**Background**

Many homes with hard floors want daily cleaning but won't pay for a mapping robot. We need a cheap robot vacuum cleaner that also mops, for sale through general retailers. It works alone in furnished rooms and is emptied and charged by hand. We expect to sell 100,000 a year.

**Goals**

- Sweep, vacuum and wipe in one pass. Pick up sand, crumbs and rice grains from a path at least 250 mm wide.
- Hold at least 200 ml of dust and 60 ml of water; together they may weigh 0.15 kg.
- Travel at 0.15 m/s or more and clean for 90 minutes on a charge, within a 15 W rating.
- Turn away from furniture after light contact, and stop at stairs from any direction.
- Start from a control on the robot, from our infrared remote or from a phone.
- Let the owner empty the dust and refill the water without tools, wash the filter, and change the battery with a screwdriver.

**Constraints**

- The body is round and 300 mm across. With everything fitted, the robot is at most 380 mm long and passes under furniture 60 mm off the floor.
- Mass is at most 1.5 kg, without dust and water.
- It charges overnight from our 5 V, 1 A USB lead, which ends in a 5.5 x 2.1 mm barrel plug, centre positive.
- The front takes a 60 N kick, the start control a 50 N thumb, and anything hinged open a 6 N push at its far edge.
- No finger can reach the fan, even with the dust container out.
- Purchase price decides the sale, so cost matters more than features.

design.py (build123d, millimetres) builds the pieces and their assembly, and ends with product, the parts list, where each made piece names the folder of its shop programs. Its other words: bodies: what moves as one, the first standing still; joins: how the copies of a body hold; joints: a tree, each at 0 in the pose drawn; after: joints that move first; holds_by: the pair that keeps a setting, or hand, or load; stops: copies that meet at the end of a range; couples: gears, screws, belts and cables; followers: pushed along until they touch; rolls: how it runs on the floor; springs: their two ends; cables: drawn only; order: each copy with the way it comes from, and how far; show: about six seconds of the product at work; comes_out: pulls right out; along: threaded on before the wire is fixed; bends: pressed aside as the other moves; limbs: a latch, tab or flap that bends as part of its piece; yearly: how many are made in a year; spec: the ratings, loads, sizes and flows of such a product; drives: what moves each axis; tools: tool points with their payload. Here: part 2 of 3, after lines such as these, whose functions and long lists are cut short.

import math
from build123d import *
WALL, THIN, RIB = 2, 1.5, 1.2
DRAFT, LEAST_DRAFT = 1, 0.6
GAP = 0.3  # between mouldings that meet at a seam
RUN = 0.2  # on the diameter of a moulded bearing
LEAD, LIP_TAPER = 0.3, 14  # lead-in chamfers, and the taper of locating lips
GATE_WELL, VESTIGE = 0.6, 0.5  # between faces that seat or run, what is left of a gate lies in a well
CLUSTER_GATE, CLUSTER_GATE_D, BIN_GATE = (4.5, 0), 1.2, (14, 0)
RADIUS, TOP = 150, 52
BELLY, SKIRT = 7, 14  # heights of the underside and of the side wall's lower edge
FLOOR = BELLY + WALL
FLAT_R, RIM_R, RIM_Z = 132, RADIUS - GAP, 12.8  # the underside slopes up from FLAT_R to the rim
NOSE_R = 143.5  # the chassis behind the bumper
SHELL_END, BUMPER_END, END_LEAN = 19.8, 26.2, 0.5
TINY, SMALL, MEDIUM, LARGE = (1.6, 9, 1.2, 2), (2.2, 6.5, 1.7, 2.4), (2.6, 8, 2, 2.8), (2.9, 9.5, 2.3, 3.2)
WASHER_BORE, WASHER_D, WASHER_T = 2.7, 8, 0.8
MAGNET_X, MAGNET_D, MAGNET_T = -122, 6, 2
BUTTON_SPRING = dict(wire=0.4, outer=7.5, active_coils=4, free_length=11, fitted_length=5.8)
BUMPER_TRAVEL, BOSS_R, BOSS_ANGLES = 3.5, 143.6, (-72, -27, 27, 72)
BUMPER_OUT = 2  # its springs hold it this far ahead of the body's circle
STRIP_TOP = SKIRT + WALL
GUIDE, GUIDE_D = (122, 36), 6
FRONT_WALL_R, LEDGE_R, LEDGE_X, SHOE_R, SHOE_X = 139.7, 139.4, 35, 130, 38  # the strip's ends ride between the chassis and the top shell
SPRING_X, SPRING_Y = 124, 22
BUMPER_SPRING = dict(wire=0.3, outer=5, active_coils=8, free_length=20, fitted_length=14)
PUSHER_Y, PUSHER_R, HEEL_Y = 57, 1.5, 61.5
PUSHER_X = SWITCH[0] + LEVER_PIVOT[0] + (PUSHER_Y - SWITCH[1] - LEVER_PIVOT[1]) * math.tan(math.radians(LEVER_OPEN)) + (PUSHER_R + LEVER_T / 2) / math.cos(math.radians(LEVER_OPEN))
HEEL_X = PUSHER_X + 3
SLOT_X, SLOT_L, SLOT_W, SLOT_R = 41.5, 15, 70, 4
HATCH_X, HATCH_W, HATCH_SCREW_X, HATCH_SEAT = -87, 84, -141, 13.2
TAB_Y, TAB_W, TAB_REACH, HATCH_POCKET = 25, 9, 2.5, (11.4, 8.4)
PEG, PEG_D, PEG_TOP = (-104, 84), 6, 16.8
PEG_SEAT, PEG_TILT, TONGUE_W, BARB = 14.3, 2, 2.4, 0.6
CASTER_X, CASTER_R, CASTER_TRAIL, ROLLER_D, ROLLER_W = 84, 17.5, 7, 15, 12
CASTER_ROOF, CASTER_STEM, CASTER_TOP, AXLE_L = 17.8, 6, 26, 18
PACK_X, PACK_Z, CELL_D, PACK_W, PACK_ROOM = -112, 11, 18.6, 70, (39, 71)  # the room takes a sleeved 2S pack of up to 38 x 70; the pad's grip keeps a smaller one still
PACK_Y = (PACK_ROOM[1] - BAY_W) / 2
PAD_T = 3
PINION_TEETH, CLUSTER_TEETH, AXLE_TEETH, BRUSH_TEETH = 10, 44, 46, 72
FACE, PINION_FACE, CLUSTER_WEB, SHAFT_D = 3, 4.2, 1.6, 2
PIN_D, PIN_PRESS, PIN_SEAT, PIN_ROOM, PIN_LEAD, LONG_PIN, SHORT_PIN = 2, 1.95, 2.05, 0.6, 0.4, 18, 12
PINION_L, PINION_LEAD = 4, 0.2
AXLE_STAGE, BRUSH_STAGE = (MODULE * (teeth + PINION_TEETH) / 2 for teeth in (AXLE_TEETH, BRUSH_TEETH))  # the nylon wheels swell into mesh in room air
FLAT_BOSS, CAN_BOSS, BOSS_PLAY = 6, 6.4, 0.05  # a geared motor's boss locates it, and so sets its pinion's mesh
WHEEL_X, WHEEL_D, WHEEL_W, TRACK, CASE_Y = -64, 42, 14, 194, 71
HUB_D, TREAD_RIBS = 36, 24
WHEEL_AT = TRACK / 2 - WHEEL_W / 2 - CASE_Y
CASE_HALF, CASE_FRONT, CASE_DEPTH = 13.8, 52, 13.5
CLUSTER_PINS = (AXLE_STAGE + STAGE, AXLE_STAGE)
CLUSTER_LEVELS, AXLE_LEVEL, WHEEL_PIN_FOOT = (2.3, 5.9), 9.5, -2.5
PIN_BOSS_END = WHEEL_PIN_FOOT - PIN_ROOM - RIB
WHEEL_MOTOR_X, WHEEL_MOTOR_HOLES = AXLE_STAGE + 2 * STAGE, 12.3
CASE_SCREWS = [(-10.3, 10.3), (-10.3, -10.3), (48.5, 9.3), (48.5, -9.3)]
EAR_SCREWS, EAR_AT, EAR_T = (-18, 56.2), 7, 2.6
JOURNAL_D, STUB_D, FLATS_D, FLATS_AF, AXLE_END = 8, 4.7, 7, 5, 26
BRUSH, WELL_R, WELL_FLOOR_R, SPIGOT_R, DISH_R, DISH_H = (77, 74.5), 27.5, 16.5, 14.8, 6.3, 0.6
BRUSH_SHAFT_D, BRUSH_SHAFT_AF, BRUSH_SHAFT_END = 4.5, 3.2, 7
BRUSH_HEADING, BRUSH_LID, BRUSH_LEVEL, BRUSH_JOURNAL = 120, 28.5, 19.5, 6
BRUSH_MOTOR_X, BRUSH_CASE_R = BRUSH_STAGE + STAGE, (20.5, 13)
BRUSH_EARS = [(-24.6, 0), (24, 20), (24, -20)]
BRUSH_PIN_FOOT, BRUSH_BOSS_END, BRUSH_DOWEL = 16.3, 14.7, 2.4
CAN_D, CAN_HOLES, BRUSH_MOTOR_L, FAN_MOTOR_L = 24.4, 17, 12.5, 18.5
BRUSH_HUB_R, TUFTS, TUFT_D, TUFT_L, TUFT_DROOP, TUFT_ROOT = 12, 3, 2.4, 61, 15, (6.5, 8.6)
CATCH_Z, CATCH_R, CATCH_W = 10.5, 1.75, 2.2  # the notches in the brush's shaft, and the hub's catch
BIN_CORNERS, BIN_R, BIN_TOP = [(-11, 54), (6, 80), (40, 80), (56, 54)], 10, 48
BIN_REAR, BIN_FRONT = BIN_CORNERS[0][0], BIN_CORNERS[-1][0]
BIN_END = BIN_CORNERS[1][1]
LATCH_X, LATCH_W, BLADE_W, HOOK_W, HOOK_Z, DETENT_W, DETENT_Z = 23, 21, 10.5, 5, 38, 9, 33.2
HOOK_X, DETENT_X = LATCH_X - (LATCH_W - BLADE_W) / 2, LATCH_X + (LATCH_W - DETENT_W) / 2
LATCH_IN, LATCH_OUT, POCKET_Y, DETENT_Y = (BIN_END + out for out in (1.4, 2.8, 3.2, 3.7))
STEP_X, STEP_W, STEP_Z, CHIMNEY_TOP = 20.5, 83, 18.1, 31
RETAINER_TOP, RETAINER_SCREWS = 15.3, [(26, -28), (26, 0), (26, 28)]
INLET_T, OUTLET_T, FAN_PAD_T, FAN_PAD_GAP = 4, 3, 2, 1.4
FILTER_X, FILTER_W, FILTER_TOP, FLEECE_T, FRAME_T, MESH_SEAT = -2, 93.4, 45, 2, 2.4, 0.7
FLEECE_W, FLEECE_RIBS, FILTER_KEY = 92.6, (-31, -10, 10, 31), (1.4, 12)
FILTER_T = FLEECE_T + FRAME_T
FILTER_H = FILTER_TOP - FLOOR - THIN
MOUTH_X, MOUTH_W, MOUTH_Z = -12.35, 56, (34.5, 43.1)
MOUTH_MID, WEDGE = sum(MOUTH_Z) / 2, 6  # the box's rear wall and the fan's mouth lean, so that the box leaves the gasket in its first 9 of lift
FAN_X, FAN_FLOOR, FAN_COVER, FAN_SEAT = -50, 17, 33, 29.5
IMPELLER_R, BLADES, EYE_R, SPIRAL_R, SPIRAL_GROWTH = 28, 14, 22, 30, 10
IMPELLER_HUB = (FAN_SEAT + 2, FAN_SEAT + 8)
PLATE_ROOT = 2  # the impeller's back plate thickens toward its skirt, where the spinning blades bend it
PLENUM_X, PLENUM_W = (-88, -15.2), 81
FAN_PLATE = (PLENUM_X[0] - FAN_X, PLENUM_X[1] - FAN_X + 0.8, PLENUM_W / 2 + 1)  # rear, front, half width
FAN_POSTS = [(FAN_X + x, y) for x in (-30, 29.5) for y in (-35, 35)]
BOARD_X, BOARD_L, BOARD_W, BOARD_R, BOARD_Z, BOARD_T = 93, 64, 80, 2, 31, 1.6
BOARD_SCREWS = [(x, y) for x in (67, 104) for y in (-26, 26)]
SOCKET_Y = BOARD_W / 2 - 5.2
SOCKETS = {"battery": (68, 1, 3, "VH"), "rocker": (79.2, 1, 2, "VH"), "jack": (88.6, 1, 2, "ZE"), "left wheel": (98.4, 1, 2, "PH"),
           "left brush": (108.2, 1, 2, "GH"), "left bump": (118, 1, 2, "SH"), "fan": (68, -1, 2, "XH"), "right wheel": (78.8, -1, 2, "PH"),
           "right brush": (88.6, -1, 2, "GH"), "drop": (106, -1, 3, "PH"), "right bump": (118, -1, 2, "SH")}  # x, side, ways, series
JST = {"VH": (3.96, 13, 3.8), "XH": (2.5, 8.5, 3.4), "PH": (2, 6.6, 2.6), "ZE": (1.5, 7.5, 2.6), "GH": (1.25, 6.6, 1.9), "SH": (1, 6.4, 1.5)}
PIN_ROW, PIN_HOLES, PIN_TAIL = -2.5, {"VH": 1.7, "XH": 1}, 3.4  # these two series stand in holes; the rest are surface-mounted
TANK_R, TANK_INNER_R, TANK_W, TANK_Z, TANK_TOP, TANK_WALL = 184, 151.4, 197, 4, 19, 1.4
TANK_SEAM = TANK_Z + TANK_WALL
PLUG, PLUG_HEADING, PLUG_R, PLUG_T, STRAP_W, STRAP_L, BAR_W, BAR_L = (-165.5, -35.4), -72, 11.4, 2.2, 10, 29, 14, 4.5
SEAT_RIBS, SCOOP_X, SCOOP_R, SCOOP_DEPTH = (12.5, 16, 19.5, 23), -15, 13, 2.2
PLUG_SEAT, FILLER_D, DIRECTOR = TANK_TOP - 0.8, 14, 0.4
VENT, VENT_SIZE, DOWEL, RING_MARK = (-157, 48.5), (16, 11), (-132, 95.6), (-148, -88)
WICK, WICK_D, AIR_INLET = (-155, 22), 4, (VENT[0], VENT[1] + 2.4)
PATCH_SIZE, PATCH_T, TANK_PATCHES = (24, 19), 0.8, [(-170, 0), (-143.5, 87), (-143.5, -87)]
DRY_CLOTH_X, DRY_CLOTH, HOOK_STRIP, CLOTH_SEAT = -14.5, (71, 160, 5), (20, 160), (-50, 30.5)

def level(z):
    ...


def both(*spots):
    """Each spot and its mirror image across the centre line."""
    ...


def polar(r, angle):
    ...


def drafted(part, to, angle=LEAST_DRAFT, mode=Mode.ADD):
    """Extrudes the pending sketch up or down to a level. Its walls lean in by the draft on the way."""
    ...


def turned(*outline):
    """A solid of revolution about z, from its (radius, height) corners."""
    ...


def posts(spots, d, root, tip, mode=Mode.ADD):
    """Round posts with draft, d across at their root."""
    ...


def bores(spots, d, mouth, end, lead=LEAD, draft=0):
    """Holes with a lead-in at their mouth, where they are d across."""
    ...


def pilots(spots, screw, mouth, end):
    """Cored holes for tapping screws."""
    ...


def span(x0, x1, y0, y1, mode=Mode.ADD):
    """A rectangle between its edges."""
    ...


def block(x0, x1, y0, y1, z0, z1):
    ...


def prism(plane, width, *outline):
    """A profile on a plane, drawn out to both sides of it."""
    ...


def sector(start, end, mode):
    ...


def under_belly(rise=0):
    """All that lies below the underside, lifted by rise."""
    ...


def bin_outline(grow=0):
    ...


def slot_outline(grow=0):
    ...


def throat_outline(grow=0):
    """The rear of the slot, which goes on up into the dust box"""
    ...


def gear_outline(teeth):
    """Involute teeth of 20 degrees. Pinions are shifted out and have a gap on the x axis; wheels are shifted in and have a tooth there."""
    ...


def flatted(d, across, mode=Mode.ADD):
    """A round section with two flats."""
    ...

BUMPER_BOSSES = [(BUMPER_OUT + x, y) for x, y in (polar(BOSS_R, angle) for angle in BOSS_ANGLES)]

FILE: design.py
def make_bumper_strip():
    shoulder = SPRING_X + BUMPER_SPRING["fitted_length"]
    with BuildPart() as strip:
        with BuildSketch(level(SKIRT)):
            with Locations((BUMPER_OUT, 0)):
                Circle(RADIUS - WALL - 0.2)
                Circle(NOSE_R - 0.2, mode=Mode.SUBTRACT)
            with Locations(*BUMPER_BOSSES):
                Circle(2.8)
            # each arm has a spring's tongue, a guide slot, a nose for the switch and a heel beside it; a tie joins them behind the front wall
            span(shoulder - 5, shoulder - 1.5, 3.4 - SPRING_Y, SPRING_Y - 3.4)
            for side in (1, -1):
                arm = [(147, SPRING_Y - 6.8), (shoulder - 2, SPRING_Y - 6.8), (shoulder - 2, SPRING_Y - 3.4), (shoulder, SPRING_Y - 3.4), (shoulder, SPRING_Y + 5),
                       (GUIDE[0] - 6, SPRING_Y + 5), (GUIDE[0] - 6, GUIDE[1] + 7),
                       (HEEL_X, GUIDE[1] + 7), (HEEL_X, HEEL_Y + 2), (134, HEEL_Y + 2), (142, 40)]
                Polygon(*[(x, side * y) for x, y in arm], align=None)
                with Locations((shoulder - 2, side * SPRING_Y)):
                    SlotOverall(14, 3.4)
                with Locations((PUSHER_X + 2, side * PUSHER_Y)):
                    SlotCenterToCenter(4, 2 * PUSHER_R)
            with Locations(*both((GUIDE[0] + BUMPER_TRAVEL / 2, GUIDE[1]))):
                SlotCenterToCenter(BUMPER_TRAVEL - GAP, GUIDE_D + RUN, mode=Mode.SUBTRACT)
            span(-RADIUS, BUMPER_END + 1, -RADIUS, RADIUS, Mode.SUBTRACT)
        extrude(amount=WALL)
        # a shoe at each end, long enough to stay on its ledge and under its baffle as the bumper swings
        with BuildSketch(level(SKIRT)):
            with Locations((BUMPER_OUT, 0)):
                Circle(NOSE_R + 1)
                Circle(SHOE_R, mode=Mode.SUBTRACT)
            span(BUMPER_END + 1, SHOE_X, -RADIUS, RADIUS, Mode.INTERSECT)
        extrude(amount=WALL)
        bores(BUMPER_BOSSES, SMALL[3], SKIRT, STRIP_TOP, 0.2)
    return strip.part


def make_battery_hatch():
    with BuildPart() as hatch:
        with BuildSketch(level(BELLY)) as outline:
            Circle(RIM_R)
            span(-RADIUS, HATCH_X, -HATCH_W / 2, HATCH_W / 2, Mode.INTERSECT)
            fillet(outline.vertices().group_by(Axis.X)[-1], WALL)
        extrude(amount=SKIRT - GAP / 2 - BELLY)
        add(under_belly(WALL), mode=Mode.INTERSECT)
        with BuildSketch(level(FLOOR)):
            with Locations((HATCH_SCREW_X, 0)):
                Circle(3.9)
        extrude(amount=HATCH_SEAT - FLOOR)
        add(under_belly(), mode=Mode.SUBTRACT)
        posts([(HATCH_SCREW_X, 0)], 5, BELLY, HATCH_SEAT - THIN, Mode.SUBTRACT)
        bores([(HATCH_SCREW_X, 0)], SMALL[3], HATCH_SEAT - THIN, HATCH_SEAT, 0.2)
        # tabs that hook over the chassis floor, and ribs that carry the battery
        with BuildSketch(level(FLOOR)):
            for y in (TAB_Y, -TAB_Y):
                span(HATCH_X - 3, HATCH_X + TAB_REACH, y - TAB_W / 2, y + TAB_W / 2)
        extrude(amount=THIN)
        with BuildSketch(level(FLOOR)):
            with Locations(*[(PACK_X + 2, PACK_Y + y) for y in (-18, 18)]):
                Rectangle(32, RIB)
        extrude(amount=PACK_Z - FLOOR)
        # sunk arrow with two grip bars: the way that the hatch slides off
        with BuildSketch(level(BELLY)):
            Polygon((-112, 0), (-100, -13), (-100, -8), (-96, -8), (-96, 8), (-100, 8), (-100, 13), align=None)
            with Locations((-93.5, 0), (-90.2, 0)):
                Rectangle(1.8, 16)
        extrude(amount=0.4, mode=Mode.SUBTRACT)
    return hatch.part


# Water tank

def tank_outline(grow=0):
    with BuildSketch() as outline:
        Circle(TANK_R + grow)
        Circle(TANK_INNER_R - grow, mode=Mode.SUBTRACT)
        span(-2 * RADIUS, 0, -TANK_W / 2 - grow, TANK_W / 2 + grow, Mode.INTERSECT)
        fillet(outline.vertices(), 0.8)
    return outline.sketch


def plug_plane(z):
    return Plane((*PLUG, z), x_dir=(*polar(1, PLUG_HEADING), 0))


def keyhole(grow):
    """The recess that the plug lies in, with a scoop for a finger."""
    with BuildSketch() as outline:
        Circle(PLUG_R + 1 + grow)
        with Locations((-12, 0)):
            SlotCenterToCenter(6, 15 + 2 * grow)
        span(0, STRAP_L + 1, -STRAP_W / 2 - 2 - grow, STRAP_W / 2 + 2 + grow)
        with Locations((STRAP_L + BAR_L / 2, 0)):
            RectangleRounded(BAR_L + 5 + 2 * grow, BAR_W + 6 + 2 * grow, 1 + grow)
    return outline.sketch


def make_tank_top():
    roof = TANK_TOP - TANK_WALL
    scoop = Plane(plug_plane(TANK_TOP - SCOOP_DEPTH + SCOOP_R).from_local_coords((SCOOP_X, 0, 0)))
    with BuildPart() as top:
        with BuildSketch(level(TANK_SEAM)):
            add(tank_outline())
        drafted(top, TANK_TOP, DRAFT)
        with BuildSketch(level(TANK_SEAM)):
            add(tank_outline(-TANK_WALL))
        drafted(top, roof, DRAFT, Mode.SUBTRACT)
        # sunk and ribbed seat for the plug, with a dish for a finger and the pocket that anchors its strap
        with BuildSketch(plug_plane(roof)):
            add(keyhole(TANK_WALL))
        extrude(amount=PLUG_SEAT - TANK_TOP)
        with BuildSketch(plug_plane(roof)):
            for x in SEAT_RIBS:
                span(x - 0.5, x + 0.5, 0, 15)
            for x in SEAT_RIBS[1::2]:
                span(x - 0.5, x + 0.5, -14.4, 0)
        extrude(amount=-PLUG_T)
        add(Solid.make_sphere(SCOOP_R + TANK_WALL, scoop) & block(-TANK_R, 0, -TANK_W, TANK_W, 0, roof))
        with BuildSketch(plug_plane(PLUG_SEAT)):
            with Locations((STRAP_L + BAR_L / 2, 0)):
                Rectangle(BAR_L + 2.4, BAR_W + 2.4)
        extrude(amount=-3.8)
        with BuildSketch(plug_plane(TANK_TOP)):
            add(keyhole(0))
        extrude(amount=PLUG_SEAT - TANK_TOP, mode=Mode.SUBTRACT)
        add(Solid.make_sphere(SCOOP_R, scoop), mode=Mode.SUBTRACT)
        with BuildSketch(plug_plane(PLUG_SEAT)):
            with Locations((STRAP_L + BAR_L / 2, 0)):
                Rectangle(BAR_L - GAP, BAR_W - GAP)
        extrude(amount=-2.6, mode=Mode.SUBTRACT)
        # the filler has no neck below the seat, so that the air gets out until the tank is full
        bores([PLUG], FILLER_D, PLUG_SEAT, PLUG_SEAT - TANK_WALL)
        # ring mark at the right end
        with BuildSketch(level(TANK_TOP)):
            with Locations(RING_MARK):
                Circle(4.4)
                Circle(3.6, mode=Mode.SUBTRACT)
        extrude(amount=-0.2, mode=Mode.SUBTRACT)
        # baffle over the air inlet, and sockets for the base's dowels
        with BuildSketch(level(roof)):
            with Locations(VENT):
                RectangleRounded(*VENT_SIZE, 4)
                RectangleRounded(VENT_SIZE[0] - 2.6, VENT_SIZE[1] - 2.6, 2.7, mode=Mode.SUBTRACT)
            span(VENT[0] - 4, VENT[0] + VENT_SIZE[0] / 2 - 0.5, VENT[1] - 0.65, VENT[1] + 0.65)
        drafted(top, TANK_SEAM + 0.6)
        posts(both(DOWEL), 4.4, roof, TANK_SEAM)
        bores(both(DOWEL), 1.9, TANK_SEAM, roof - 0.5, draft=LEAST_DRAFT)
    return top.part


def barb_windows():
    """The room under each peg's barb, open through the lug."""
    return [block(PEG[0] - TONGUE_W / 2, PEG[0] + TONGUE_W / 2, side * (PEG[1] + 2), side * (PEG[1] + PEG_D / 2 + BARB + 0.6), 0, PEG_SEAT + BARB + GAP / 2) for side in (1, -1)]


def make_tank_base(welded=True):
    with BuildPart() as base:
        with BuildSketch(level(TANK_Z)):
            add(tank_outline())
            for side in (1, -1):
                Polygon(*[(PEG[0] + x, side * (PEG[1] + y)) for x, y in ((0, -5.6), (0, 5.6), (-18, 10), (-34, -15))], align=None)
            with Locations(*both(PEG)):
                Circle(5.6)
        extrude(amount=TANK_WALL)
        # an energy director runs round the middle of the seam; the ultrasonic weld melts it flat, into the gap beside the lip that locates the top
        if not welded:
            with BuildSketch(level(TANK_SEAM)):
                add(tank_outline(-TANK_WALL / 4))
                add(tank_outline(-3 * TANK_WALL / 4), mode=Mode.SUBTRACT)
            drafted(base, TANK_SEAM + DIRECTOR, 30)
        with BuildSketch(level(TANK_SEAM)):
            add(tank_outline(-TANK_WALL - (0.03 if welded else 0.1)))
            add(tank_outline(-TANK_WALL - 1.1), mode=Mode.SUBTRACT)
            with Locations(*both(DOWEL)):
                Circle(3.2, mode=Mode.SUBTRACT)
        extrude(amount=THIN)
        with BuildSketch(level(TANK_SEAM)):
            with Locations(*both(DOWEL)):
                Circle(0.8)
        extrude(amount=2.5)
        # hollow pegs push into the chassis; the lugs are ribbed underneath and stand clear of the belly, so that the tank floats on its cloth
        r, bore, keel = PEG_D / 2, PEG_D / 2 - THIN, TANK_Z - WALL
        with Locations(*both(PEG)):
            add(turned((bore, TANK_SEAM), (r + 0.06, TANK_SEAM), (r - 0.05, PEG_TOP - 0.8), (r - 0.4, PEG_TOP), (bore + 0.13, PEG_TOP)))
            add(turned((bore - 0.1, TANK_Z), (r + WALL, TANK_Z), (r + 0.6, keel), (bore, keel)))
            for y in (-2.5, 2.5):
                add(prism(Plane.XZ.offset(y), RIB, (-2, TANK_Z), (-2, keel), (-9, keel), (-20, TANK_Z)))
        # the outer side of each peg is a tongue, whose barb clicks over the socket
        tongue = turned((bore, TANK_Z), (r - 0.15, TANK_Z), (r - 0.03, PEG_SEAT - 0.03), (r + BARB, PEG_SEAT + BARB), (r + BARB, PEG_SEAT + BARB + GAP), (r - 0.4, PEG_TOP), (bore + 0.14, PEG_TOP))
        for (x, y), side, window in zip(both(PEG), (1, -1), barb_windows()):
            with BuildSketch(level(PEG_TOP)):
                span(x - TONGUE_W / 2 - 1.15, x + TONGUE_W / 2 + 1.15, y + side * 0.6, y + side * PEG_D)
            drafted(base, TANK_SEAM, mode=Mode.SUBTRACT)
            add(window, mode=Mode.SUBTRACT)
            add(Pos(x, y) * (tongue & block(-TONGUE_W / 2, TONGUE_W / 2, 0, side * PEG_D, 0, PEG_TOP)))
        # seats for two wicks, and the air inlet that the wet cloth shuts
        posts(both(WICK), WICK_D + 2.8, TANK_Z, TANK_Z - PATCH_T)
        bores(both(WICK), WICK_D, TANK_Z - PATCH_T, TANK_SEAM)
        posts([AIR_INLET], 3.6, TANK_Z, TANK_Z - PATCH_T)
        bores([AIR_INLET], 1.2, TANK_Z - PATCH_T, TANK_SEAM, 0.2)
    return base.part


def make_plug():
    with BuildPart() as plug:
        with BuildSketch():
            Circle(PLUG_R)
            with Locations((-PLUG_R, 0)):
                Circle(3.5)
        extrude(amount=PLUG_T)
        fillet(plug.edges().group_by(Axis.Z)[-1], 0.5)
        with BuildSketch():
            span(0, STRAP_L + 1, -STRAP_W / 2, STRAP_W / 2)
            span(STRAP_L, STRAP_L + BAR_L, -BAR_W / 2, BAR_W / 2)
        extrude(amount=1.4)
        # anchor bar and hollow stopper
        add(block(STRAP_L, STRAP_L + BAR_L, -BAR_W / 2, BAR_W / 2, -2.4, 0))
        r = FILLER_D / 2
        add(turned((r - WALL, 0), (r - WALL + 0.2, -4.2), (r - 0.5, -4.2), (r + 0.45, -3.2), (r + 0.45, 0)))
    return plug.part


def make_wick():
    with BuildPart() as wick:
        with BuildSketch():
            Circle(WICK_D / 2 + 0.3)
        extrude(amount=5)
    return wick.part


def make_wet_cloth():
    """The tank's whole floor lies on it, and the patches' hooks sink into its back."""
    with BuildPart() as cloth:
        with BuildSketch() as outline:
            Circle(TANK_R - 1)
            Circle(TANK_INNER_R + 0.6, mode=Mode.SUBTRACT)
            span(-2 * RADIUS, 0, 1 - TANK_W / 2, TANK_W / 2 - 1, Mode.INTERSECT)
            fillet(outline.vertices(), 3)
        extrude(amount=TANK_Z)
    return cloth.part


def make_dry_cloth():
    with BuildPart() as cloth:
        with BuildSketch():
            RectangleRounded(*DRY_CLOTH[:2], 4)
        extrude(amount=DRY_CLOTH[2])
    return cloth.part


def make_patch(size=PATCH_SIZE, thick=PATCH_T):
    with BuildPart() as patch:
        with BuildSketch():
            RectangleRounded(*size, 1)
        extrude(amount=thick)
    return patch.part


# Gears

def make_pinion():
    with BuildPart() as pinion:
        with BuildSketch():
            add(gear_outline(PINION_TEETH))
        extrude(amount=PINION_L)
        bores([(0, 0)], SHAFT_D, 0, PINION_L, PINION_LEAD)
    return pinion.part


def make_cluster_gear():
    with BuildPart() as gear:
        with BuildSketch():
            add(gear_outline(CLUSTER_TEETH))
        extrude(amount=FACE)
        with BuildSketch(level(FACE)):
            add(gear_outline(PINION_TEETH))
        extrude(amount=PINION_FACE)
        with BuildSketch(level(FACE)):
            Circle(8.8)
            Circle(3.6, mode=Mode.SUBTRACT)
        extrude(amount=CLUSTER_WEB - FACE, mode=Mode.SUBTRACT)
        bores([(0, 0)], PIN_D + 0.15, 0, FACE + PINION_FACE, 0.2)
        # a dimple in the web sinks the pin gate's vestige clear of the next gear's teeth
        posts([CLUSTER_GATE], 4.6, CLUSTER_WEB, CLUSTER_WEB + GATE_WELL)
        posts([CLUSTER_GATE], 2.6, 0, GATE_WELL, Mode.SUBTRACT)
        posts([CLUSTER_GATE], CLUSTER_GATE_D, GATE_WELL, GATE_WELL - VESTIGE)
    return gear.part

def make_axle_gear():
    shoulder = WHEEL_AT - 0.6
    with BuildPart() as gear:
        with BuildSketch(level(AXLE_LEVEL)):
            add(gear_outline(AXLE_TEETH))
        extrude(amount=FACE)
        with BuildSketch(level(AXLE_LEVEL + FACE)):
            Circle(9.3)
            Circle(JOURNAL_D / 2 + 1.4, mode=Mode.SUBTRACT)
        extrude(amount=-1.4, mode=Mode.SUBTRACT)
        add(turned((0, THIN + 0.2), (STUB_D / 2 - LEAD, THIN + 0.2), (STUB_D / 2 - 0.04, THIN + 0.5), (STUB_D / 2 + 0.05, AXLE_LEVEL), (0, AXLE_LEVEL)))
        posts([(0, 0)], JOURNAL_D + 0.05, AXLE_LEVEL + FACE, shoulder)
        with BuildSketch(level(shoulder)):
            flatted(FLATS_D, FLATS_AF)
        drafted(gear, AXLE_END)
        chamfer(gear.faces().sort_by(Axis.Z)[-1].edges(), LEAD)
        pilots([(0, 0)], MEDIUM, AXLE_END, AXLE_LEVEL + 1)
    return gear.part


def shaft_notches():
    """A notch across each round side of the brush's shaft, so that the hub clicks on either way round"""
    notch = [(CATCH_R + 0.8, CATCH_Z - 0.95), (CATCH_R, CATCH_Z - 0.15), (CATCH_R, CATCH_Z + 0.5), (CATCH_R + 0.8, CATCH_Z + 1.3)]
    return [prism(Plane.XZ, BRUSH_SHAFT_D, *[(way * x, z) for x, z in notch]) for way in (1, -1)]


def make_brush_gear():
    shoulder = SKIRT - THIN
    with BuildPart() as gear:
        with BuildSketch(level(BRUSH_LEVEL)):
            add(gear_outline(BRUSH_TEETH))
        extrude(amount=FACE)
        with BuildSketch(level(BRUSH_LEVEL + FACE)):
            Circle(15.6)
            Circle(4.5, mode=Mode.SUBTRACT)
            with PolarLocations(10, 3):
                Rectangle(13, RIB, mode=Mode.SUBTRACT)
        extrude(amount=-1.5, mode=Mode.SUBTRACT)
        posts([(0, 0)], BRUSH_JOURNAL + 0.05, BRUSH_LEVEL + FACE, BRUSH_LID - 0.2)
        posts([(0, 0)], BRUSH_JOURNAL + 0.05, BRUSH_LEVEL, shoulder)
        with BuildSketch(level(shoulder)):
            flatted(BRUSH_SHAFT_D, BRUSH_SHAFT_AF)
        drafted(gear, BRUSH_SHAFT_END)
        chamfer(gear.faces().sort_by(Axis.Z)[0].edges(), LEAD)
        posts([(0, 0)], 3, BRUSH_LID, shoulder + THIN, Mode.SUBTRACT)
        add(shaft_notches(), mode=Mode.SUBTRACT)
    return gear.part


# Wheel drive: one set of pieces serves both sides, turned over

def case_outline(grow=0):
    with BuildSketch() as outline:
        with Locations(((CASE_FRONT - CASE_HALF) / 2, 0)):
            RectangleRounded(CASE_FRONT + CASE_HALF + 2 * grow, 2 * (CASE_HALF + grow), 3.4 + grow)
    return outline.sketch


def case_room(grow=0):
    """The room for the gears, round the four screw bosses."""
    with BuildSketch() as room:
        add(case_outline(grow - 1.3))
        for x, y in CASE_SCREWS:
            with Locations((x + math.copysign(3, x), y + math.copysign(3, y))):
                RectangleRounded(10.4 - 2 * grow, 10.4 - 2 * grow, 2.2 - grow, mode=Mode.SUBTRACT)
    return room.sketch


def ear_slots():
    half = MEDIUM[3] / 2
    with BuildPart() as slots:
        with BuildSketch(Plane.XZ):
            with Locations(*[(x, EAR_AT) for x in EAR_SCREWS]):
                Circle(half)
                Polygon((-half, 0), (half, 0), (half + 0.15, 10), (-half - 0.15, 10), align=None)
        extrude(amount=EAR_T / 2 + 0.1, both=True)
    return slots.part


def make_gear_case():
    with BuildPart() as case:
        with BuildSketch(level(CASE_DEPTH)):
            add(case_outline())
        drafted(case, 0)
        with BuildSketch(level(CASE_DEPTH)):
            add(case_room())
        drafted(case, THIN, mode=Mode.SUBTRACT)
        # slotted ears for the chassis screws
        with BuildSketch(level(CASE_DEPTH)):
            span(EAR_SCREWS[0] - 3.3, 0.8 - CASE_HALF, -EAR_T / 2 - 0.07, EAR_T / 2 + 0.07)
            span(CASE_FRONT - 0.8, EAR_SCREWS[1] + 3.3, -EAR_T / 2 - 0.07, EAR_T / 2 + 0.07)
        drafted(case, EAR_AT - 4)
        add(ear_slots(), mode=Mode.SUBTRACT)
        # seats for the pins, the axle and the motor
        for x, z in zip(CLUSTER_PINS, CLUSTER_LEVELS):
            posts([(x, 0)], 3.85, THIN, z - 0.2)
            posts([(x, 0)], 4.4, 0, PIN_BOSS_END)
            bores([(x, 0)], PIN_PRESS, z - 0.2, WHEEL_PIN_FOOT - PIN_ROOM, 0.2)
        posts([(0, 0)], STUB_D + 3, THIN, 5.4)
        bores([(0, 0)], STUB_D + RUN + 0.05, 5.4, THIN, draft=LEAST_DRAFT)
        posts([(0, 0)], 2.4, THIN, THIN - GATE_WELL, Mode.SUBTRACT)  # clears the gate on the axle's end, whose rim takes the thrust
        bores([(WHEEL_MOTOR_X, 0)], FLAT_BOSS + BOSS_PLAY, 0, THIN)
        bores(both((WHEEL_MOTOR_X, WHEEL_MOTOR_HOLES / 2)), 2.2, 0, THIN, 0.1)
        pilots(CASE_SCREWS, SMALL, CASE_DEPTH, THIN)
    return case.part


def make_gear_lid():
    outside, floor = CASE_DEPTH + THIN, WHEEL_PIN_FOOT + LONG_PIN + PIN_ROOM
    with BuildPart() as lid:
        with BuildSketch(level(CASE_DEPTH)):
            add(case_outline())
        extrude(amount=THIN)
        # tapered locating lips and bearing bosses
        with BuildSketch(level(CASE_DEPTH)):
            with Locations(*both((28, CASE_HALF - 1.4 - THIN / 2))):
                Rectangle(28, THIN)
            with Locations((CASE_FRONT - 1.4 - THIN / 2, 0)):
                Rectangle(THIN, 12)
        drafted(lid, CASE_DEPTH - RIB, LIP_TAPER)
        posts([(0, 0)], JOURNAL_D + 3.2, outside, WHEEL_AT - 0.9)
        posts([(0, 0)], JOURNAL_D + 2.4, CASE_DEPTH, AXLE_LEVEL + FACE + 0.2)
        bores([(0, 0)], JOURNAL_D + RUN + 0.05, AXLE_LEVEL + FACE + 0.2, WHEEL_AT, draft=LEAST_DRAFT)
        for x, z in zip(CLUSTER_PINS, CLUSTER_LEVELS):
            end = z + FACE + PINION_FACE + 0.2
            posts([(x, 0)], 4, CASE_DEPTH, end)
            posts([(x, 0)], 4.2, outside, floor + 1)
            bores([(x, 0)], PIN_SEAT, end, floor, PIN_LEAD)
        bores(CASE_SCREWS, SMALL[3], outside, CASE_DEPTH, 0.1)
    return lid.part


def make_wheel():
    rim, web = HUB_D / 2, AXLE_END - WHEEL_AT + 0.2
    with BuildPart() as wheel:
        with BuildSketch(Plane.XZ):
            Polygon((0, -0.6), (5.2, -0.6), (5.3, web), (rim - 1.7, web), (rim - 1.6, 0), (rim + 1.2, 0), (rim + 1.2, 1), (rim + 0.07, 1), (rim - 0.07, WHEEL_W - 0.5), (rim - 0.5, WHEEL_W),
                    (rim - 1.6, WHEEL_W), (rim - 1.7, web + THIN), (0, web + THIN), align=None)
        revolve()
        with BuildSketch(level(web)):
            with PolarLocations(10.8, 6):
                Rectangle(12, 1.1)
        drafted(wheel, 2)
        # the screw draws the wheel onto tapered flats, which leave it no play to work the screw loose
        with BuildSketch(level(-0.6)):
            flatted(FLATS_D - 0.04, FLATS_AF - 0.04)
        drafted(wheel, web - 0.2, mode=Mode.SUBTRACT)
        bores([(0, 0)], MEDIUM[3], web + THIN, 0, 0.1)
    return wheel.part


def make_tyre():
    with BuildPart() as tyre:
        with BuildSketch(Plane.XZ):
            bore, tread = HUB_D / 2 - 0.6, WHEEL_D / 2  # it is stretched 3 % onto the wheel
            Polygon((bore, 1), (tread - 0.6, 1), (tread, 1.6), (tread, WHEEL_W - 0.6), (tread - 0.6, WHEEL_W), (bore, WHEEL_W), align=None)
        revolve()
        with BuildSketch():
            with PolarLocations(WHEEL_D / 2, TREAD_RIBS, start_angle=180 / TREAD_RIBS):
                RectangleRounded(2, 1.8, 0.5)
        extrude(amount=WHEEL_W, mode=Mode.SUBTRACT)
    return tyre.part


# Brush drive

def brush_outline(grow=0):
    big, small = (r + grow for r in BRUSH_CASE_R)
    turn = math.degrees(math.acos((big - small) / BRUSH_MOTOR_X))
    (bx, by), (sx, sy) = polar(big, turn), polar(small, turn)
    with BuildSketch() as outline:
        with BuildLine():
            ThreePointArc((bx, by), (-big, 0), (bx, -by))
            Line((bx, -by), (BRUSH_MOTOR_X + sx, -sy))
            ThreePointArc((BRUSH_MOTOR_X + sx, -sy), (BRUSH_MOTOR_X + small, 0), (BRUSH_MOTOR_X + sx, sy))
            Line((BRUSH_MOTOR_X + sx, sy), (bx, by))
        make_face()
    return outline.sketch


def make_brush_case():
    floor = STRIP_TOP + THIN
    with BuildPart() as case:
        with BuildSketch(level(BRUSH_LID)):
            add(brush_outline())
        drafted(case, STRIP_TOP)
        with BuildSketch(level(BRUSH_LID)):
            add(brush_outline(-1.3))
        drafted(case, floor, mode=Mode.SUBTRACT)
        # spigot that forms the floor of the brush well, dished round the shaft's bearing
        add(turned((0, SKIRT + DISH_H), (DISH_R - 2, SKIRT + DISH_H), (DISH_R, SKIRT), (SPIGOT_R - LEAD, SKIRT), (SPIGOT_R, SKIRT + LEAD), (SPIGOT_R, STRIP_TOP), (0, STRIP_TOP)))
        posts([(0, 0)], 2 * (SPIGOT_R - THIN), floor, SKIRT + THIN, Mode.SUBTRACT)
        posts([(0, 0)], BRUSH_JOURNAL + 3, SKIRT + THIN, BRUSH_LEVEL - 0.1)
        bores([(0, 0)], BRUSH_JOURNAL + RUN + 0.05, BRUSH_LEVEL - 0.1, SKIRT, draft=LEAST_DRAFT)
        # seat for the pin, and a dowel that clocks the case on the chassis
        posts([(BRUSH_STAGE, 0)], 4.2, floor, BRUSH_LEVEL - 0.4)
        posts([(BRUSH_STAGE, 0)], 4.2, STRIP_TOP, BRUSH_BOSS_END)
        bores([(BRUSH_STAGE, 0)], PIN_PRESS, BRUSH_LEVEL - 0.4, BRUSH_PIN_FOOT - PIN_ROOM, 0.2)
        posts([(BRUSH_MOTOR_X, 0)], BRUSH_DOWEL, STRIP_TOP, STRIP_TOP - 2.5)
    return case.part


def make_brush_lid():
    with BuildPart() as lid:
        with BuildSketch(level(BRUSH_LID)):
            add(brush_outline())
            for x, y in BRUSH_EARS:
                inward = (0, -math.copysign(3, y)) if y else (3, 0)
                with Locations((x + inward[0], y + inward[1])):
                    SlotCenterToCenter(6, 6, rotation=90 if y else 0)
        extrude(amount=THIN)
        with BuildSketch(level(BRUSH_LID)):
            add(brush_outline(-1.4))
            add(brush_outline(-1.4 - THIN), mode=Mode.SUBTRACT)
            span(BRUSH_MOTOR_X - 4, BRUSH_MOTOR_X + 4, -20, 20, Mode.SUBTRACT)
        drafted(lid, BRUSH_LID - RIB, LIP_TAPER)
        posts([(0, 0)], BRUSH_JOURNAL + 2.8, BRUSH_LID, BRUSH_LEVEL + FACE + 0.2)
        bores([(0, 0)], BRUSH_JOURNAL + RUN + 0.05, BRUSH_LEVEL + FACE + 0.2, BRUSH_LID, draft=LEAST_DRAFT)
        cluster_top = BRUSH_LEVEL + FACE + PINION_FACE
        posts([(BRUSH_STAGE, 0)], 4.2, BRUSH_LID, cluster_top)
        bores([(BRUSH_STAGE, 0)], PIN_SEAT, cluster_top, BRUSH_PIN_FOOT + SHORT_PIN + PIN_ROOM, PIN_LEAD)
        bores([(BRUSH_MOTOR_X, 0)], CAN_BOSS + BOSS_PLAY, BRUSH_LID + THIN, BRUSH_LID)
        bores(both((BRUSH_MOTOR_X, CAN_HOLES / 2)), 2.2, BRUSH_LID, BRUSH_LID + THIN, 0.1)
        bores(BRUSH_EARS, MEDIUM[3], BRUSH_LID + THIN, BRUSH_LID, 0.1)
    return lid.part


TUFT_PLACES = [Rot(0, 0, k * 360 / TUFTS) * Pos(TUFT_ROOT[0], 0, TUFT_ROOT[1]) * Rot(0, 90 + TUFT_DROOP, 0) for k in range(TUFTS)]


def catch_window():
    return block(-BRUSH_SHAFT_D / 2 - 0.5, -1.3, -CATCH_W / 2, CATCH_W / 2, 0, CATCH_Z)


def make_brush_hub(drilled=True):
    under, top = BRUSH_SHAFT_END - 2.2, SKIRT - THIN - 0.3
    with BuildPart() as hub:
        with BuildSketch(Plane.XZ) as section:
            Polygon((0, under), (BRUSH_HUB_R - 0.15, under), (BRUSH_HUB_R, top), (BRUSH_HUB_R - 1.3, top), (BRUSH_HUB_R - 1.45, under + THIN), (0, under + THIN), align=None)
            fillet(section.vertices().sort_by_distance((BRUSH_HUB_R, under, 0))[0], 1)
        revolve()
        with BuildSketch(level(under + THIN)):
            Circle(3.9)
            with PolarLocations(7.2, TUFTS):
                Rectangle(8, TUFT_D + 1.8)
        drafted(hub, top - 1)
        with BuildSketch(level(SKIRT - THIN)):
            flatted(BRUSH_SHAFT_D + 0.1, BRUSH_SHAFT_AF + 0.1)
        drafted(hub, BRUSH_SHAFT_END, mode=Mode.SUBTRACT)
        # a well in the socket's floor clears the gate on the shaft's end, so that the hub goes fully home
        posts([(0, 0)], 2, BRUSH_SHAFT_END, BRUSH_SHAFT_END - GATE_WELL, Mode.SUBTRACT)
        # one side of the socket is a catch, with a window under its barb
        root, face = under + THIN, BRUSH_SHAFT_D / 2 + 0.05
        with BuildSketch(level(top)):
            span(-face - 2.4, -1.3, -CATCH_W / 2 - 1.1, CATCH_W / 2 + 1.1)
        drafted(hub, root, mode=Mode.SUBTRACT)
        add(catch_window(), mode=Mode.SUBTRACT)
        add(prism(Plane.XZ, CATCH_W, (-face - 0.06, under), (-face, CATCH_Z - 0.55), (-CATCH_R - 0.05, CATCH_Z - 0.05), (-CATCH_R - 0.05, CATCH_Z + 0.3),
                  (-face - 0.1, top - 0.4), (-face - 0.9, top - 0.4), (-face - 1.2, root), (-face - 1.2, under)))
        if drilled:
            with Locations(*TUFT_PLACES):
                add(turned((0, -0.3 * TUFT_D), (TUFT_D / 2, 0), (TUFT_D / 2, 8), (0, 8)), mode=Mode.SUBTRACT)
    return hub.part


def make_tuft():
    knee, half = 9, 0.7
    free = TUFT_L - knee
    slope = math.asin((TUFT_ROOT[1] - knee * math.sin(math.radians(TUFT_DROOP)) - half) / free)
    bend = math.radians(TUFT_DROOP) - slope
    with BuildPart() as tuft:
        with BuildSketch():
            Circle(TUFT_D / 2 + 0.05)
        extrude(amount=knee + 1)
        with BuildSketch(Plane((0, 0, knee), x_dir=(0, 1, 0), z_dir=(math.cos(bend), 0, math.sin(bend)))):
            tips = [(k * 1.9, free - abs(k) * 0.3) for k in range(-2, 3)]
            comb = [p for x, z in tips for p in ((x - 0.5, z), (x + 0.5, z), (0.45 * (x + 0.95), 15))][:-1]
            Polygon((0.9, 0), (-0.9, 0), *comb, align=None)
        extrude(amount=half, both=True)
    return tuft.part


# Caster

def make_caster_carrier():
    top, roof = CASTER_ROOF - 1, ROLLER_D + 0.7
    axle_z = ROLLER_D / 2
    with BuildPart() as carrier:
        with BuildSketch(Plane.XZ):
            with BuildLine():
                ThreePointArc((0, 3.2), (9, 4.3), (CASTER_R - 0.15, BELLY + 0.5))
                Polyline((CASTER_R - 0.15, BELLY + 0.5), (CASTER_R, top), (CASTER_R - THIN, top), (CASTER_R - THIN - 0.15, BELLY + 1.6))
                ThreePointArc((CASTER_R - THIN - 0.15, BELLY + 1.6), (8.6, 5.8), (0, 4.8))
                Line((0, 4.8), (0, 3.2))
            make_face()
        revolve()
        # housing over the roller, seats for its axle, and the stem
        with BuildPart(mode=Mode.PRIVATE) as housing:
            with BuildSketch(level(4)):
                with Locations((-CASTER_TRAIL, 0)):
                    RectangleRounded(ROLLER_D + 4.4, ROLLER_W + 4, 6.4)
                Circle(4.3)
            drafted(housing, roof + 1.3)
            with BuildSketch(level(4)):
                with Locations((-CASTER_TRAIL, 0)):
                    Rectangle(PIN_D + 2.6, AXLE_L + 3.2)
            drafted(housing, axle_z + 2.6)
            with BuildSketch(Plane.XZ):
                with BuildLine():
                    ThreePointArc((0, 4), (8.8, 5), (CASTER_R - 0.6, BELLY + 1))
                    Polyline((CASTER_R - 0.6, BELLY + 1), (CASTER_R - 0.6, 20), (0, 20), (0, 4))
                make_face()
            revolve(mode=Mode.INTERSECT)
        add(housing.part)
        posts([(0, 0)], 8.2, roof + 1.3, CASTER_ROOF)
        posts([(0, 0)], CASTER_STEM + 0.05, CASTER_ROOF, CASTER_TOP)
        pilots([(0, 0)], MEDIUM, CASTER_TOP, roof + 1.3)
        with BuildSketch(level(2)):
            with Locations((-CASTER_TRAIL, 0)):
                RectangleRounded(ROLLER_D + 1.4, ROLLER_W + 1, 5)
        drafted(carrier, roof, mode=Mode.SUBTRACT)
        with BuildSketch(Plane.XZ):
            with Locations((-CASTER_TRAIL, axle_z)):
                Circle(PIN_D / 2)
                Polygon((-0.85, 0), (-0.85, -1), (-1.4, -5), (1.4, -5), (0.85, -1), (0.85, 0), align=None)
        extrude(amount=(AXLE_L + PIN_ROOM) / 2, both=True, mode=Mode.SUBTRACT)
    return carrier.part


def make_caster_roller():
    half, r = ROLLER_W / 2, ROLLER_D / 2
    with BuildPart() as roller:
        with BuildSketch(Plane.XZ):
            with BuildLine():
                ThreePointArc((3.6, 0.8 - half), (r, 0), (3.6, half - 0.8))
                Polyline((3.6, half - 0.8), (2.2, half), (0, half), (0, -half), (2.2, -half), (3.6, 0.8 - half))
            make_face()
        revolve()
        for way in (1, -1):
            add(turned((2.4, way * half), (2.5, way * 0.8), (4.6, way * 0.8), (4.7, way * half)), mode=Mode.SUBTRACT)
        bores([(0, 0)], PIN_D + RUN, half, -half, 0.2)
    return roller.part


# Air path

def make_nozzle():
    rear = SLOT_X - SLOT_L / 2
    with BuildPart() as nozzle:
        with BuildSketch(level(FLOOR)):
            add(slot_outline(3.4))
        extrude(amount=THIN)
        with BuildSketch(level(FLOOR)):
            add(slot_outline(RIB - 0.05))
        extrude(amount=BELLY - 0.7 - FLOOR)
        # scraper lip along the slot's rear edge
        with BuildSketch(level(BELLY - 0.7)):
            add(slot_outline(RIB - 0.05))
            add(slot_outline(), mode=Mode.SUBTRACT)
            span(0, rear + SLOT_R - 1, -SLOT_W, SLOT_W, Mode.INTERSECT)
        drafted(nozzle, 0.6)
        with BuildSketch(level(BELLY - 0.7)):
            add(slot_outline())
        extrude(amount=FLOOR - BELLY + 0.7, mode=Mode.SUBTRACT)
        with BuildSketch(level(FLOOR)):
            add(throat_outline())
        extrude(amount=THIN, mode=Mode.SUBTRACT)
    return nozzle.part


def make_retainer():
    with BuildPart() as retainer:
        with BuildSketch(level(RETAINER_TOP)) as plate:
            add(slot_outline(INLET_T + 0.4))
            with Locations((RETAINER_SCREWS[1][0] + 2, 0)):
                RectangleRounded(10, 63, 3)
        extrude(amount=-THIN)
        with BuildSketch(level(RETAINER_TOP - THIN)):
            add(slot_outline(1.9))
            add(throat_outline(), mode=Mode.SUBTRACT)
            with BuildSketch(mode=Mode.SUBTRACT):
                add(slot_outline())
                add(throat_outline(THIN), mode=Mode.SUBTRACT)
        drafted(retainer, FLOOR + THIN - 0.3)
        with BuildSketch(level(RETAINER_TOP)):
            add(throat_outline())
        extrude(amount=-THIN, mode=Mode.SUBTRACT)
        bores(RETAINER_SCREWS, SMALL[3], RETAINER_TOP, RETAINER_TOP - THIN, 0.1)
    return retainer.part


def make_inlet_gasket():
    with BuildPart() as gasket:
        with BuildSketch():
            add(throat_outline(INLET_T + 0.3))
            add(throat_outline(0.2), mode=Mode.SUBTRACT)
        extrude(amount=INLET_T)
    return gasket.part


def make_outlet_gasket():
    with BuildPart() as gasket:
        with BuildSketch():
            RectangleRounded(MOUTH_W + 6.4, MOUTH_Z[1] - MOUTH_Z[0] + 6, 1)
            RectangleRounded(MOUTH_W, MOUTH_Z[1] - MOUTH_Z[0] - 0.2, 0.5, mode=Mode.SUBTRACT)
        extrude(amount=OUTLET_T)
    return gasket.part


def make_fan_pad():
    """Firm foam on the plenum's walls: it holds the fan's housing up against its cover, and damps it."""
    rear, front, half = FAN_PLATE
    with BuildPart() as pad:
        with BuildSketch() as outline:
            span(rear + 1.5, front, -half, half)
            span(rear, front - 3.2, 3.4 - half, half - 3.4, Mode.SUBTRACT)
            fillet(outline.vertices(), 1)
        extrude(amount=FAN_PAD_T)
    return pad.part


def bin_window():
    """The outlet in the dust box's rear wall."""
    return block(BIN_REAR - 1, BIN_REAR + 3.4, -MOUTH_W / 2, MOUTH_W / 2, *MOUTH_Z)


def leaning(x, z, to):
    """The (x, z), at another height, of a face that leans by the wedge's angle."""
    return x + (z - to) * math.tan(math.radians(WEDGE)), to


def behind_wedge(grow=0):
    top, foot = (leaning(BIN_REAR + grow, FILTER_TOP, z) for z in (TOP, 0))
    return prism(Plane.XZ, 2 * RADIUS, top, foot, (BIN_REAR - 5, 0), (BIN_REAR - 5, TOP))


def make_dust_box():
    floor, guide, grip = FLOOR + THIN, FILTER_W / 2 + 0.2, FLEECE_W / 2 - 0.6
    with BuildPart() as step:
        with BuildSketch(level(FLOOR)):
            with Locations((STEP_X + 30 - THIN, 0)):
                RectangleRounded(60, STEP_W + 2 * THIN, 3 + THIN)
        drafted(step, STEP_Z + THIN, DRAFT)
    with BuildPart() as room:
        with BuildSketch(level(BIN_TOP)):
            add(bin_outline(-THIN))
        drafted(room, floor)
        add([step.part, behind_wedge(THIN)], mode=Mode.SUBTRACT)
        # chimney that keeps the dust from falling back
        with BuildSketch(level(STEP_Z + THIN)):
            add(throat_outline(1.3))
        drafted(room, CHIMNEY_TOP, mode=Mode.SUBTRACT)
        # stepped guides for the fleece and the frame in front of it, ribs that back the fleece, and a key that lets the frame in one way only
        with BuildSketch(level(floor)):
            for side in (1, -1):
                span(BIN_REAR, FILTER_X + FILTER_T + 1.8, side * (grip - 2.5), side * (guide + 1.7))
                span(FILTER_X + FLEECE_T - 0.1, FILTER_X + FILTER_T + 0.1, 0, side * guide, Mode.SUBTRACT)
                span(FILTER_X, FILTER_X + FLEECE_T, 0, side * grip, Mode.SUBTRACT)
                span(BIN_REAR - 1, FILTER_X - 1.8, 0, side * guide, Mode.SUBTRACT)
            for y in FLEECE_RIBS:
                span(BIN_REAR, FILTER_X, y - 0.85, y + 0.85)
        drafted(room, FILTER_TOP, mode=Mode.SUBTRACT)
        with BuildSketch(level(floor)):
            span(FILTER_X + FLEECE_T, FILTER_X + FILTER_T + 1, guide - FILTER_KEY[0], guide + 1)
        drafted(room, floor + FILTER_KEY[1], mode=Mode.SUBTRACT)
    with BuildPart() as box:
        with BuildSketch(level(BIN_TOP)):
            add(bin_outline())
        drafted(box, FLOOR)
        add(behind_wedge(), mode=Mode.SUBTRACT)
        chamfer(box.faces().sort_by(Axis.Z)[0].edges(), RIB)  # it leads the box into its well
        # a ramped lug at each end for the cover's hooks
        lug = [(BIN_END - 0.5, BIN_TOP), (BIN_END, BIN_TOP), (BIN_END + 1, HOOK_Z + 0.7), (BIN_END + 1, HOOK_Z + 0.1), (BIN_END - 0.5, HOOK_Z + 0.1)]
        for side in (1, -1):
            add(prism(Plane.YZ.offset(HOOK_X), HOOK_W, *[(side * y, z) for y, z in lug]))
        add(room.part, mode=Mode.SUBTRACT)
        # raised floor over the retainer, with the inlet
        with BuildSketch(level(FLOOR)):
            with Locations((STEP_X + 30, 0)):
                RectangleRounded(60, STEP_W, 3)
        drafted(box, STEP_Z, DRAFT, Mode.SUBTRACT)
        with BuildSketch(level(STEP_Z)):
            add(throat_outline())
        drafted(box, CHIMNEY_TOP, mode=Mode.SUBTRACT)
        add(bin_window(), mode=Mode.SUBTRACT)
    return box.part


def hook_windows():
    """The windows over the cover's hooks, outside the box's wall."""
    with BuildPart() as windows:
        with BuildSketch(level(BIN_TOP + THIN)):
            for side in (1, -1):
                span(HOOK_X - HOOK_W / 2 - GAP, HOOK_X + HOOK_W / 2 + GAP, side * BIN_END, side * (LATCH_IN + 0.27))
        drafted(windows, HOOK_Z)
    return windows.part


def finger_taper(x, width):
    """The drafted sides of one of the cover's fingers."""
    half = [(width / 2, BIN_TOP + THIN), (width / 2, BIN_TOP), (width / 2 - 0.2, DETENT_Z - 3)]
    return prism(Plane.XZ, 2 * RADIUS, *[(x + dx, z) for dx, z in half], *[(x - dx, z) for dx, z in reversed(half)])


def make_dust_cover():
    top, grips = BIN_TOP + THIN, [(14, 0), (32, 0)]
    with BuildPart() as cover:
        with BuildSketch(level(BIN_TOP)):
            add(bin_outline())
        extrude(amount=THIN)
        # two fingers at each end: a hook holds the box, and a detent holds it down on its gasket
        ear = [(BIN_END - 1, top), (LATCH_OUT, top), (LATCH_OUT, BIN_TOP), (BIN_END - 1, BIN_TOP)]
        blade = [(LATCH_OUT, BIN_TOP), (LATCH_OUT - 0.15, HOOK_Z - 4.5), (LATCH_IN + 0.15, HOOK_Z - 4.5), (LATCH_IN, BIN_TOP)]
        hook = [(LATCH_IN + 0.4, HOOK_Z), (BIN_END + 0.4, HOOK_Z), (BIN_END + 0.4, HOOK_Z - 0.4), (LATCH_IN + 0.4, HOOK_Z - 2.6)]
        detent = [(LATCH_OUT, BIN_TOP), (LATCH_OUT + 0.16, DETENT_Z + 0.94), (DETENT_Y, DETENT_Z), (DETENT_Y, DETENT_Z - GAP), (LATCH_OUT - 0.2, DETENT_Z - 2.4),
                  (LATCH_IN - 0.35, DETENT_Z - 2.4), (LATCH_IN - 0.6, BIN_TOP)]
        for side in (1, -1):
            for x, width, outline in ((LATCH_X, LATCH_W, ear), (HOOK_X, BLADE_W, blade), (HOOK_X, HOOK_W, hook), (DETENT_X, DETENT_W, detent)):
                add(prism(Plane.YZ.offset(x), width + 1, *[(side * y, z) for y, z in outline]) & finger_taper(x, width))
        add(hook_windows(), mode=Mode.SUBTRACT)
        # locating lip, a rib that presses on the fleece's edge, and two that keep the frame down
        with BuildSketch(level(BIN_TOP)):
            add(bin_outline(-THIN - 0.1))
            add(bin_outline(-THIN - 0.1 - RIB), mode=Mode.SUBTRACT)
            span(FILTER_X + 0.4, FILTER_X + 0.4 + RIB, -FILTER_W / 2 - 1.4, FILTER_W / 2 + 1.4)
            for side in (1, -1):
                span(BIN_REAR + 2, FILTER_X + 0.4 + RIB, side * (FILTER_W / 2 + 0.2), side * (FILTER_W / 2 + 1.4))
                span(FILTER_X + 1, FILTER_X + FILTER_T + 1, side * FLEECE_RIBS[-1] - RIB / 2, side * FLEECE_RIBS[-1] + RIB / 2)
        drafted(cover, FILTER_TOP + 0.1)
        # two finger wells to lift the box by
        with BuildSketch(level(BIN_TOP)):
            with Locations(*grips):
                RectangleRounded(15, 40, 5.3)
        drafted(cover, top - 10, 2)
        with BuildSketch(level(top)):
            with Locations(*grips):
                RectangleRounded(12.4, 37.4, 4)
        drafted(cover, top - 10 + THIN, 2, Mode.SUBTRACT)
    return cover.part


FILTER_PANE = (FILTER_W - 6.4, FILTER_H - 4)


def make_filter_frame():
    """It carries the coarse mesh, and lifts out apart from the fleece, so that each can be washed."""
    with BuildPart() as frame:
        with BuildSketch():
            RectangleRounded(FILTER_W, FILTER_H - 2 * RUN, 0.5)
            span(FILTER_W / 2 - FILTER_KEY[0], FILTER_W, -FILTER_H, FILTER_KEY[1] + GAP - FILTER_H / 2, Mode.SUBTRACT)
        extrude(amount=FRAME_T)
        with BuildSketch(level(FRAME_T)):
            RectangleRounded(FILTER_PANE[0] + 0.4, FILTER_PANE[1] + 0.4, 1)
        extrude(amount=-MESH_SEAT, mode=Mode.SUBTRACT)
        with BuildSketch():
            with GridLocations(21.4, 0, 4, 1):
                RectangleRounded(20, FILTER_PANE[1] - 3, 1)
        extrude(amount=FRAME_T, mode=Mode.SUBTRACT)
    return frame.part


def make_filter_fleece():
    """The air presses it on the box's ribs. It wipes the guides, the floor and the cover, so that no dust passes it by."""
    with BuildPart() as fleece:
        with BuildSketch():
            RectangleRounded(FLEECE_W, FILTER_H + 1.2, 0.5)
        extrude(amount=FLEECE_T)
    return fleece.part


def make_filter_mesh():
    with BuildPart() as mesh:
        with BuildSketch():
            RectangleRounded(*FILTER_PANE, 1)
        extrude(amount=0.5)
    return mesh.part


def spiral(grow=0):
    """The fan's scroll, from four quarter circles; it opens anticlockwise from its tongue."""
    step = SPIRAL_GROWTH / 4
    with BuildSketch() as outline:
        with BuildLine():
            for k in range(4):
                start = 90 * k - 45
                centre = Vector(polar(step / math.sqrt(2), start + 135))
                ends = [centre + Vector(polar(SPIRAL_R + (k + 0.5) * step + grow, start + a)) for a in (0, 45, 90)]
                ThreePointArc(*ends)
                first = first if k else ends[0]
            Line(ends[-1], first)
        make_face()
    return outline.sketch


def make_fan_housing():
    floor, hat = FAN_FLOOR + THIN, CAN_D / 2 + 0.2
    with BuildPart() as housing:
        with BuildSketch(level(FAN_FLOOR)) as plate:
            span(*FAN_PLATE[:2], -FAN_PLATE[2], FAN_PLATE[2])
            fillet(plate.vertices(), 1)
        extrude(amount=THIN)
        with BuildSketch(level(floor)):
            add(spiral(0.1))
            offset(amount=1.3)
        drafted(housing, FAN_COVER)
        with BuildSketch(level(FAN_COVER)):
            add(spiral(0.1))
        drafted(housing, floor, mode=Mode.SUBTRACT)
        # the last quarter of the scroll opens downward, into the plenum
        with BuildSketch(level(FAN_FLOOR)):
            add(spiral(-1.3))
            Circle(IMPELLER_R, mode=Mode.SUBTRACT)
            sector(205, 310, Mode.INTERSECT)
        extrude(amount=THIN, mode=Mode.SUBTRACT)
        # hat that the motor hangs in
        posts([(0, 0)], 2 * (hat + 1.4), floor, FAN_SEAT + THIN)
        posts([(0, 0)], 2 * (hat + 0.15), FAN_FLOOR, FAN_SEAT, Mode.SUBTRACT)
        bores([(0, 0)], 6.6, FAN_SEAT, FAN_SEAT + THIN)
        bores([(way * CAN_HOLES / 2, 0) for way in (1, -1)], 2.2, FAN_SEAT + THIN, FAN_SEAT, 0.1)
        bores([(x - FAN_X, y) for x, y in FAN_POSTS], 5.6, FAN_FLOOR, floor)
    return housing.part


def duct_outline(grow, reach):
    with BuildSketch() as outline:
        with BuildLine():
            r, half = EYE_R + grow, MOUTH_W / 2 + grow
            ThreePointArc(polar(r, 80), (-r, 0), polar(r, -80))
            Polyline(polar(r, -80), (reach, -half), (reach, half), polar(r, 80))
        make_face()
    return outline.sketch


def fan_eye():
    """The room over the impeller, up to the duct's roof."""
    return turned((0, FAN_COVER), (EYE_R + 0.4, FAN_COVER), (EYE_R, FAN_COVER + 0.4), (EYE_R - 0.1, MOUTH_Z[1] - 0.2), (0, MOUTH_Z[1] - 0.2))


def duct_room():
    """The inside of the fan's duct, which widens toward its mouth. A cross of webs leaves four slots that are too low for a child's finger."""
    mouth = MOUTH_X - FAN_X
    with BuildPart() as room:
        with BuildSketch(level(FAN_COVER)):
            Polygon((0, 1 - EYE_R), (mouth + 1, -MOUTH_W / 2), (mouth + 1, MOUTH_W / 2), (0, EYE_R - 1), align=None)
            Polygon((0, -0.9), (mouth - 0.5, -0.5), (mouth - 0.5, 0.5), (0, 0.9), align=None, mode=Mode.SUBTRACT)
        extrude(amount=15)
        with BuildSketch(Plane.XZ):
            Polygon((0, MOUTH_Z[0] + 0.4), (mouth + 1, MOUTH_Z[0]), (mouth + 1, MOUTH_Z[1]), (0, MOUTH_Z[1] - 0.4), align=None)
            Polygon((0, MOUTH_MID - 0.9), (mouth - 0.5, MOUTH_MID - 0.5), (mouth - 0.5, MOUTH_MID + 0.5), (0, MOUTH_MID + 0.9), align=None, mode=Mode.SUBTRACT)
        extrude(amount=MOUTH_W, both=True, mode=Mode.INTERSECT)
    return room.part - fan_eye()

def make_fan_cover():
    mouth, ears = MOUTH_X - FAN_X, [(x - FAN_X, y) for x, y in FAN_POSTS]
    with BuildPart() as cover:
        with BuildSketch(level(FAN_COVER)) as plate:
            span(PLENUM_X[0] - FAN_X, PLENUM_X[1] - FAN_X, -PLENUM_W / 2 - 1, PLENUM_W / 2 - 1.5)
            fillet(plate.vertices().group_by(Axis.X)[0], 8)
            fillet(plate.vertices().group_by(Axis.X)[-1], 3)
            span(0, mouth, -MOUTH_W / 2 - 3.4, MOUTH_W / 2 + 3.4)
        extrude(amount=THIN)
        with BuildSketch(level(FAN_COVER + THIN)):
            add(duct_outline(THIN, mouth - 1))
        drafted(cover, MOUTH_Z[1] + 1.3)
        # leaning flange that carries the gasket
        low, high = MOUTH_Z[0] - 3, MOUTH_Z[1] + 3
        add(prism(Plane.XZ, MOUTH_W + 6.8, *(leaning(mouth, MOUTH_MID, z) for z in (low, high)), (mouth - 1.9, high), (mouth - 2.1, FAN_COVER), (mouth - 2.1, low)))
        add(duct_room(), mode=Mode.SUBTRACT)
        add(fan_eye(), mode=Mode.SUBTRACT)
        bores(ears, MEDIUM[3], FAN_COVER + THIN, FAN_COVER, 0.1)
    return cover.part


def make_impeller(bore=SHAFT_D):
    back, skirt, dome, (foot, tip) = FAN_FLOOR + THIN + 1, CAN_D / 2 + 2.6, FAN_SEAT + THIN + 2.3, IMPELLER_HUB
    with BuildPart() as impeller:
        with BuildSketch(Plane.XZ) as section:
            Polygon((0, foot), (2.6, foot), (2.6, dome), (skirt - 0.2, dome), (skirt, back), (IMPELLER_R, back), (IMPELLER_R, back + RIB), (skirt + RIB, back + PLATE_ROOT),
                    (skirt + 1, dome + RIB), (2.7, dome + RIB), (2.6, tip), (0, tip), align=None)
            fillet(section.vertices().sort_by_distance((skirt + 1, dome + RIB, 0))[0], 2.4)
            fillet(section.vertices().sort_by_distance((skirt - 0.2, dome, 0))[0], 1.2)
        revolve()
        # blades, curved backward
        with BuildSketch(level(back + RIB)):
            with BuildLine() as blade:
                ThreePointArc(polar(19, 0), polar(23.4, -14), polar(IMPELLER_R - 0.8, -22))
            with PolarLocations(0, BLADES):
                SlotArc(blade.wire(), 1.2)
        drafted(impeller, FAN_COVER - 1)
        bores([(0, 0)], bore, *IMPELLER_HUB, LEAD + (SHAFT_D - bore) / 2)
    return impeller.part


def make_main_board():
    with BuildPart() as board:
        with BuildSketch():
            RectangleRounded(BOARD_L, BOARD_W, BOARD_R)
            with Locations(*[(x - BOARD_X, y) for x, y in BOARD_SCREWS]):
                Circle(MEDIUM[3] / 2, mode=Mode.SUBTRACT)
            for x, side, ways, series in SOCKETS.values():
                if series in PIN_HOLES:
                    with Locations((x - BOARD_X, side * (SOCKET_Y + PIN_ROW))), GridLocations(JST[series][0], 0, ways, 1):
                        Circle(PIN_HOLES[series] / 2, mode=Mode.SUBTRACT)
        extrude(amount=BOARD_T)
    return board.part


def make_battery_pad():
    with BuildPart() as pad:
        with BuildSketch():
            RectangleRounded(32, 56, 2)
        extrude(amount=PAD_T)
    return pad.part


def coil(spring):
    with BuildPart() as tube:
        with BuildSketch():
            Circle(spring["outer"] / 2)
            Circle(spring["outer"] / 2 - spring["wire"], mode=Mode.SUBTRACT)
        extrude(amount=spring["fitted_length"])
    return tube.part


def make_bumper_spring():
    return coil(BUMPER_SPRING)


def make_button_spring():
    return coil(BUTTON_SPRING)


# Bought parts

def cross_recess(d, top):
    with BuildSketch(level(top)) as cross:
        Rectangle(d, 0.22 * d)
        Rectangle(0.22 * d, d)
    extrude(cross.sketch, amount=-0.45 * d, mode=Mode.SUBTRACT)


def make_tapping_screw(size=SMALL):
    d, length = size[:2]
    with BuildPart() as screw:
        add(turned((0, -length), (0.1 * d, -length), (d / 2, 0.8 * d - length), (d / 2, 0), (0.95 * d, 0), (0.95 * d, 0.48 * d), (0.63 * d, 0.83 * d), (0, 0.83 * d)))
        cross_recess(d, 0.83 * d)
    return screw.part


def make_motor_screw():
    with BuildPart() as screw:
        add(turned((0, -4), (0.75, -4), (1, -3.75), (1, 0), (2, 0), (2, 0.7), (1.2, 1.6), (0, 1.6)))
        cross_recess(2, 1.6)
    return screw.part


def make_washer():
    return turned((WASHER_BORE / 2, 0), (WASHER_D / 2, 0), (WASHER_D / 2, WASHER_T), (WASHER_BORE / 2, WASHER_T))


def make_pin(length=LONG_PIN):
    r = PIN_D / 2
    return turned((0, 0), (r - 0.2, 0), (r, 0.2), (r, length - 0.2), (r - 0.2, length), (0, length))


def make_magnet():
    return turned((0, 0), (MAGNET_D / 2, 0), (MAGNET_D / 2, MAGNET_T), (0, MAGNET_T))
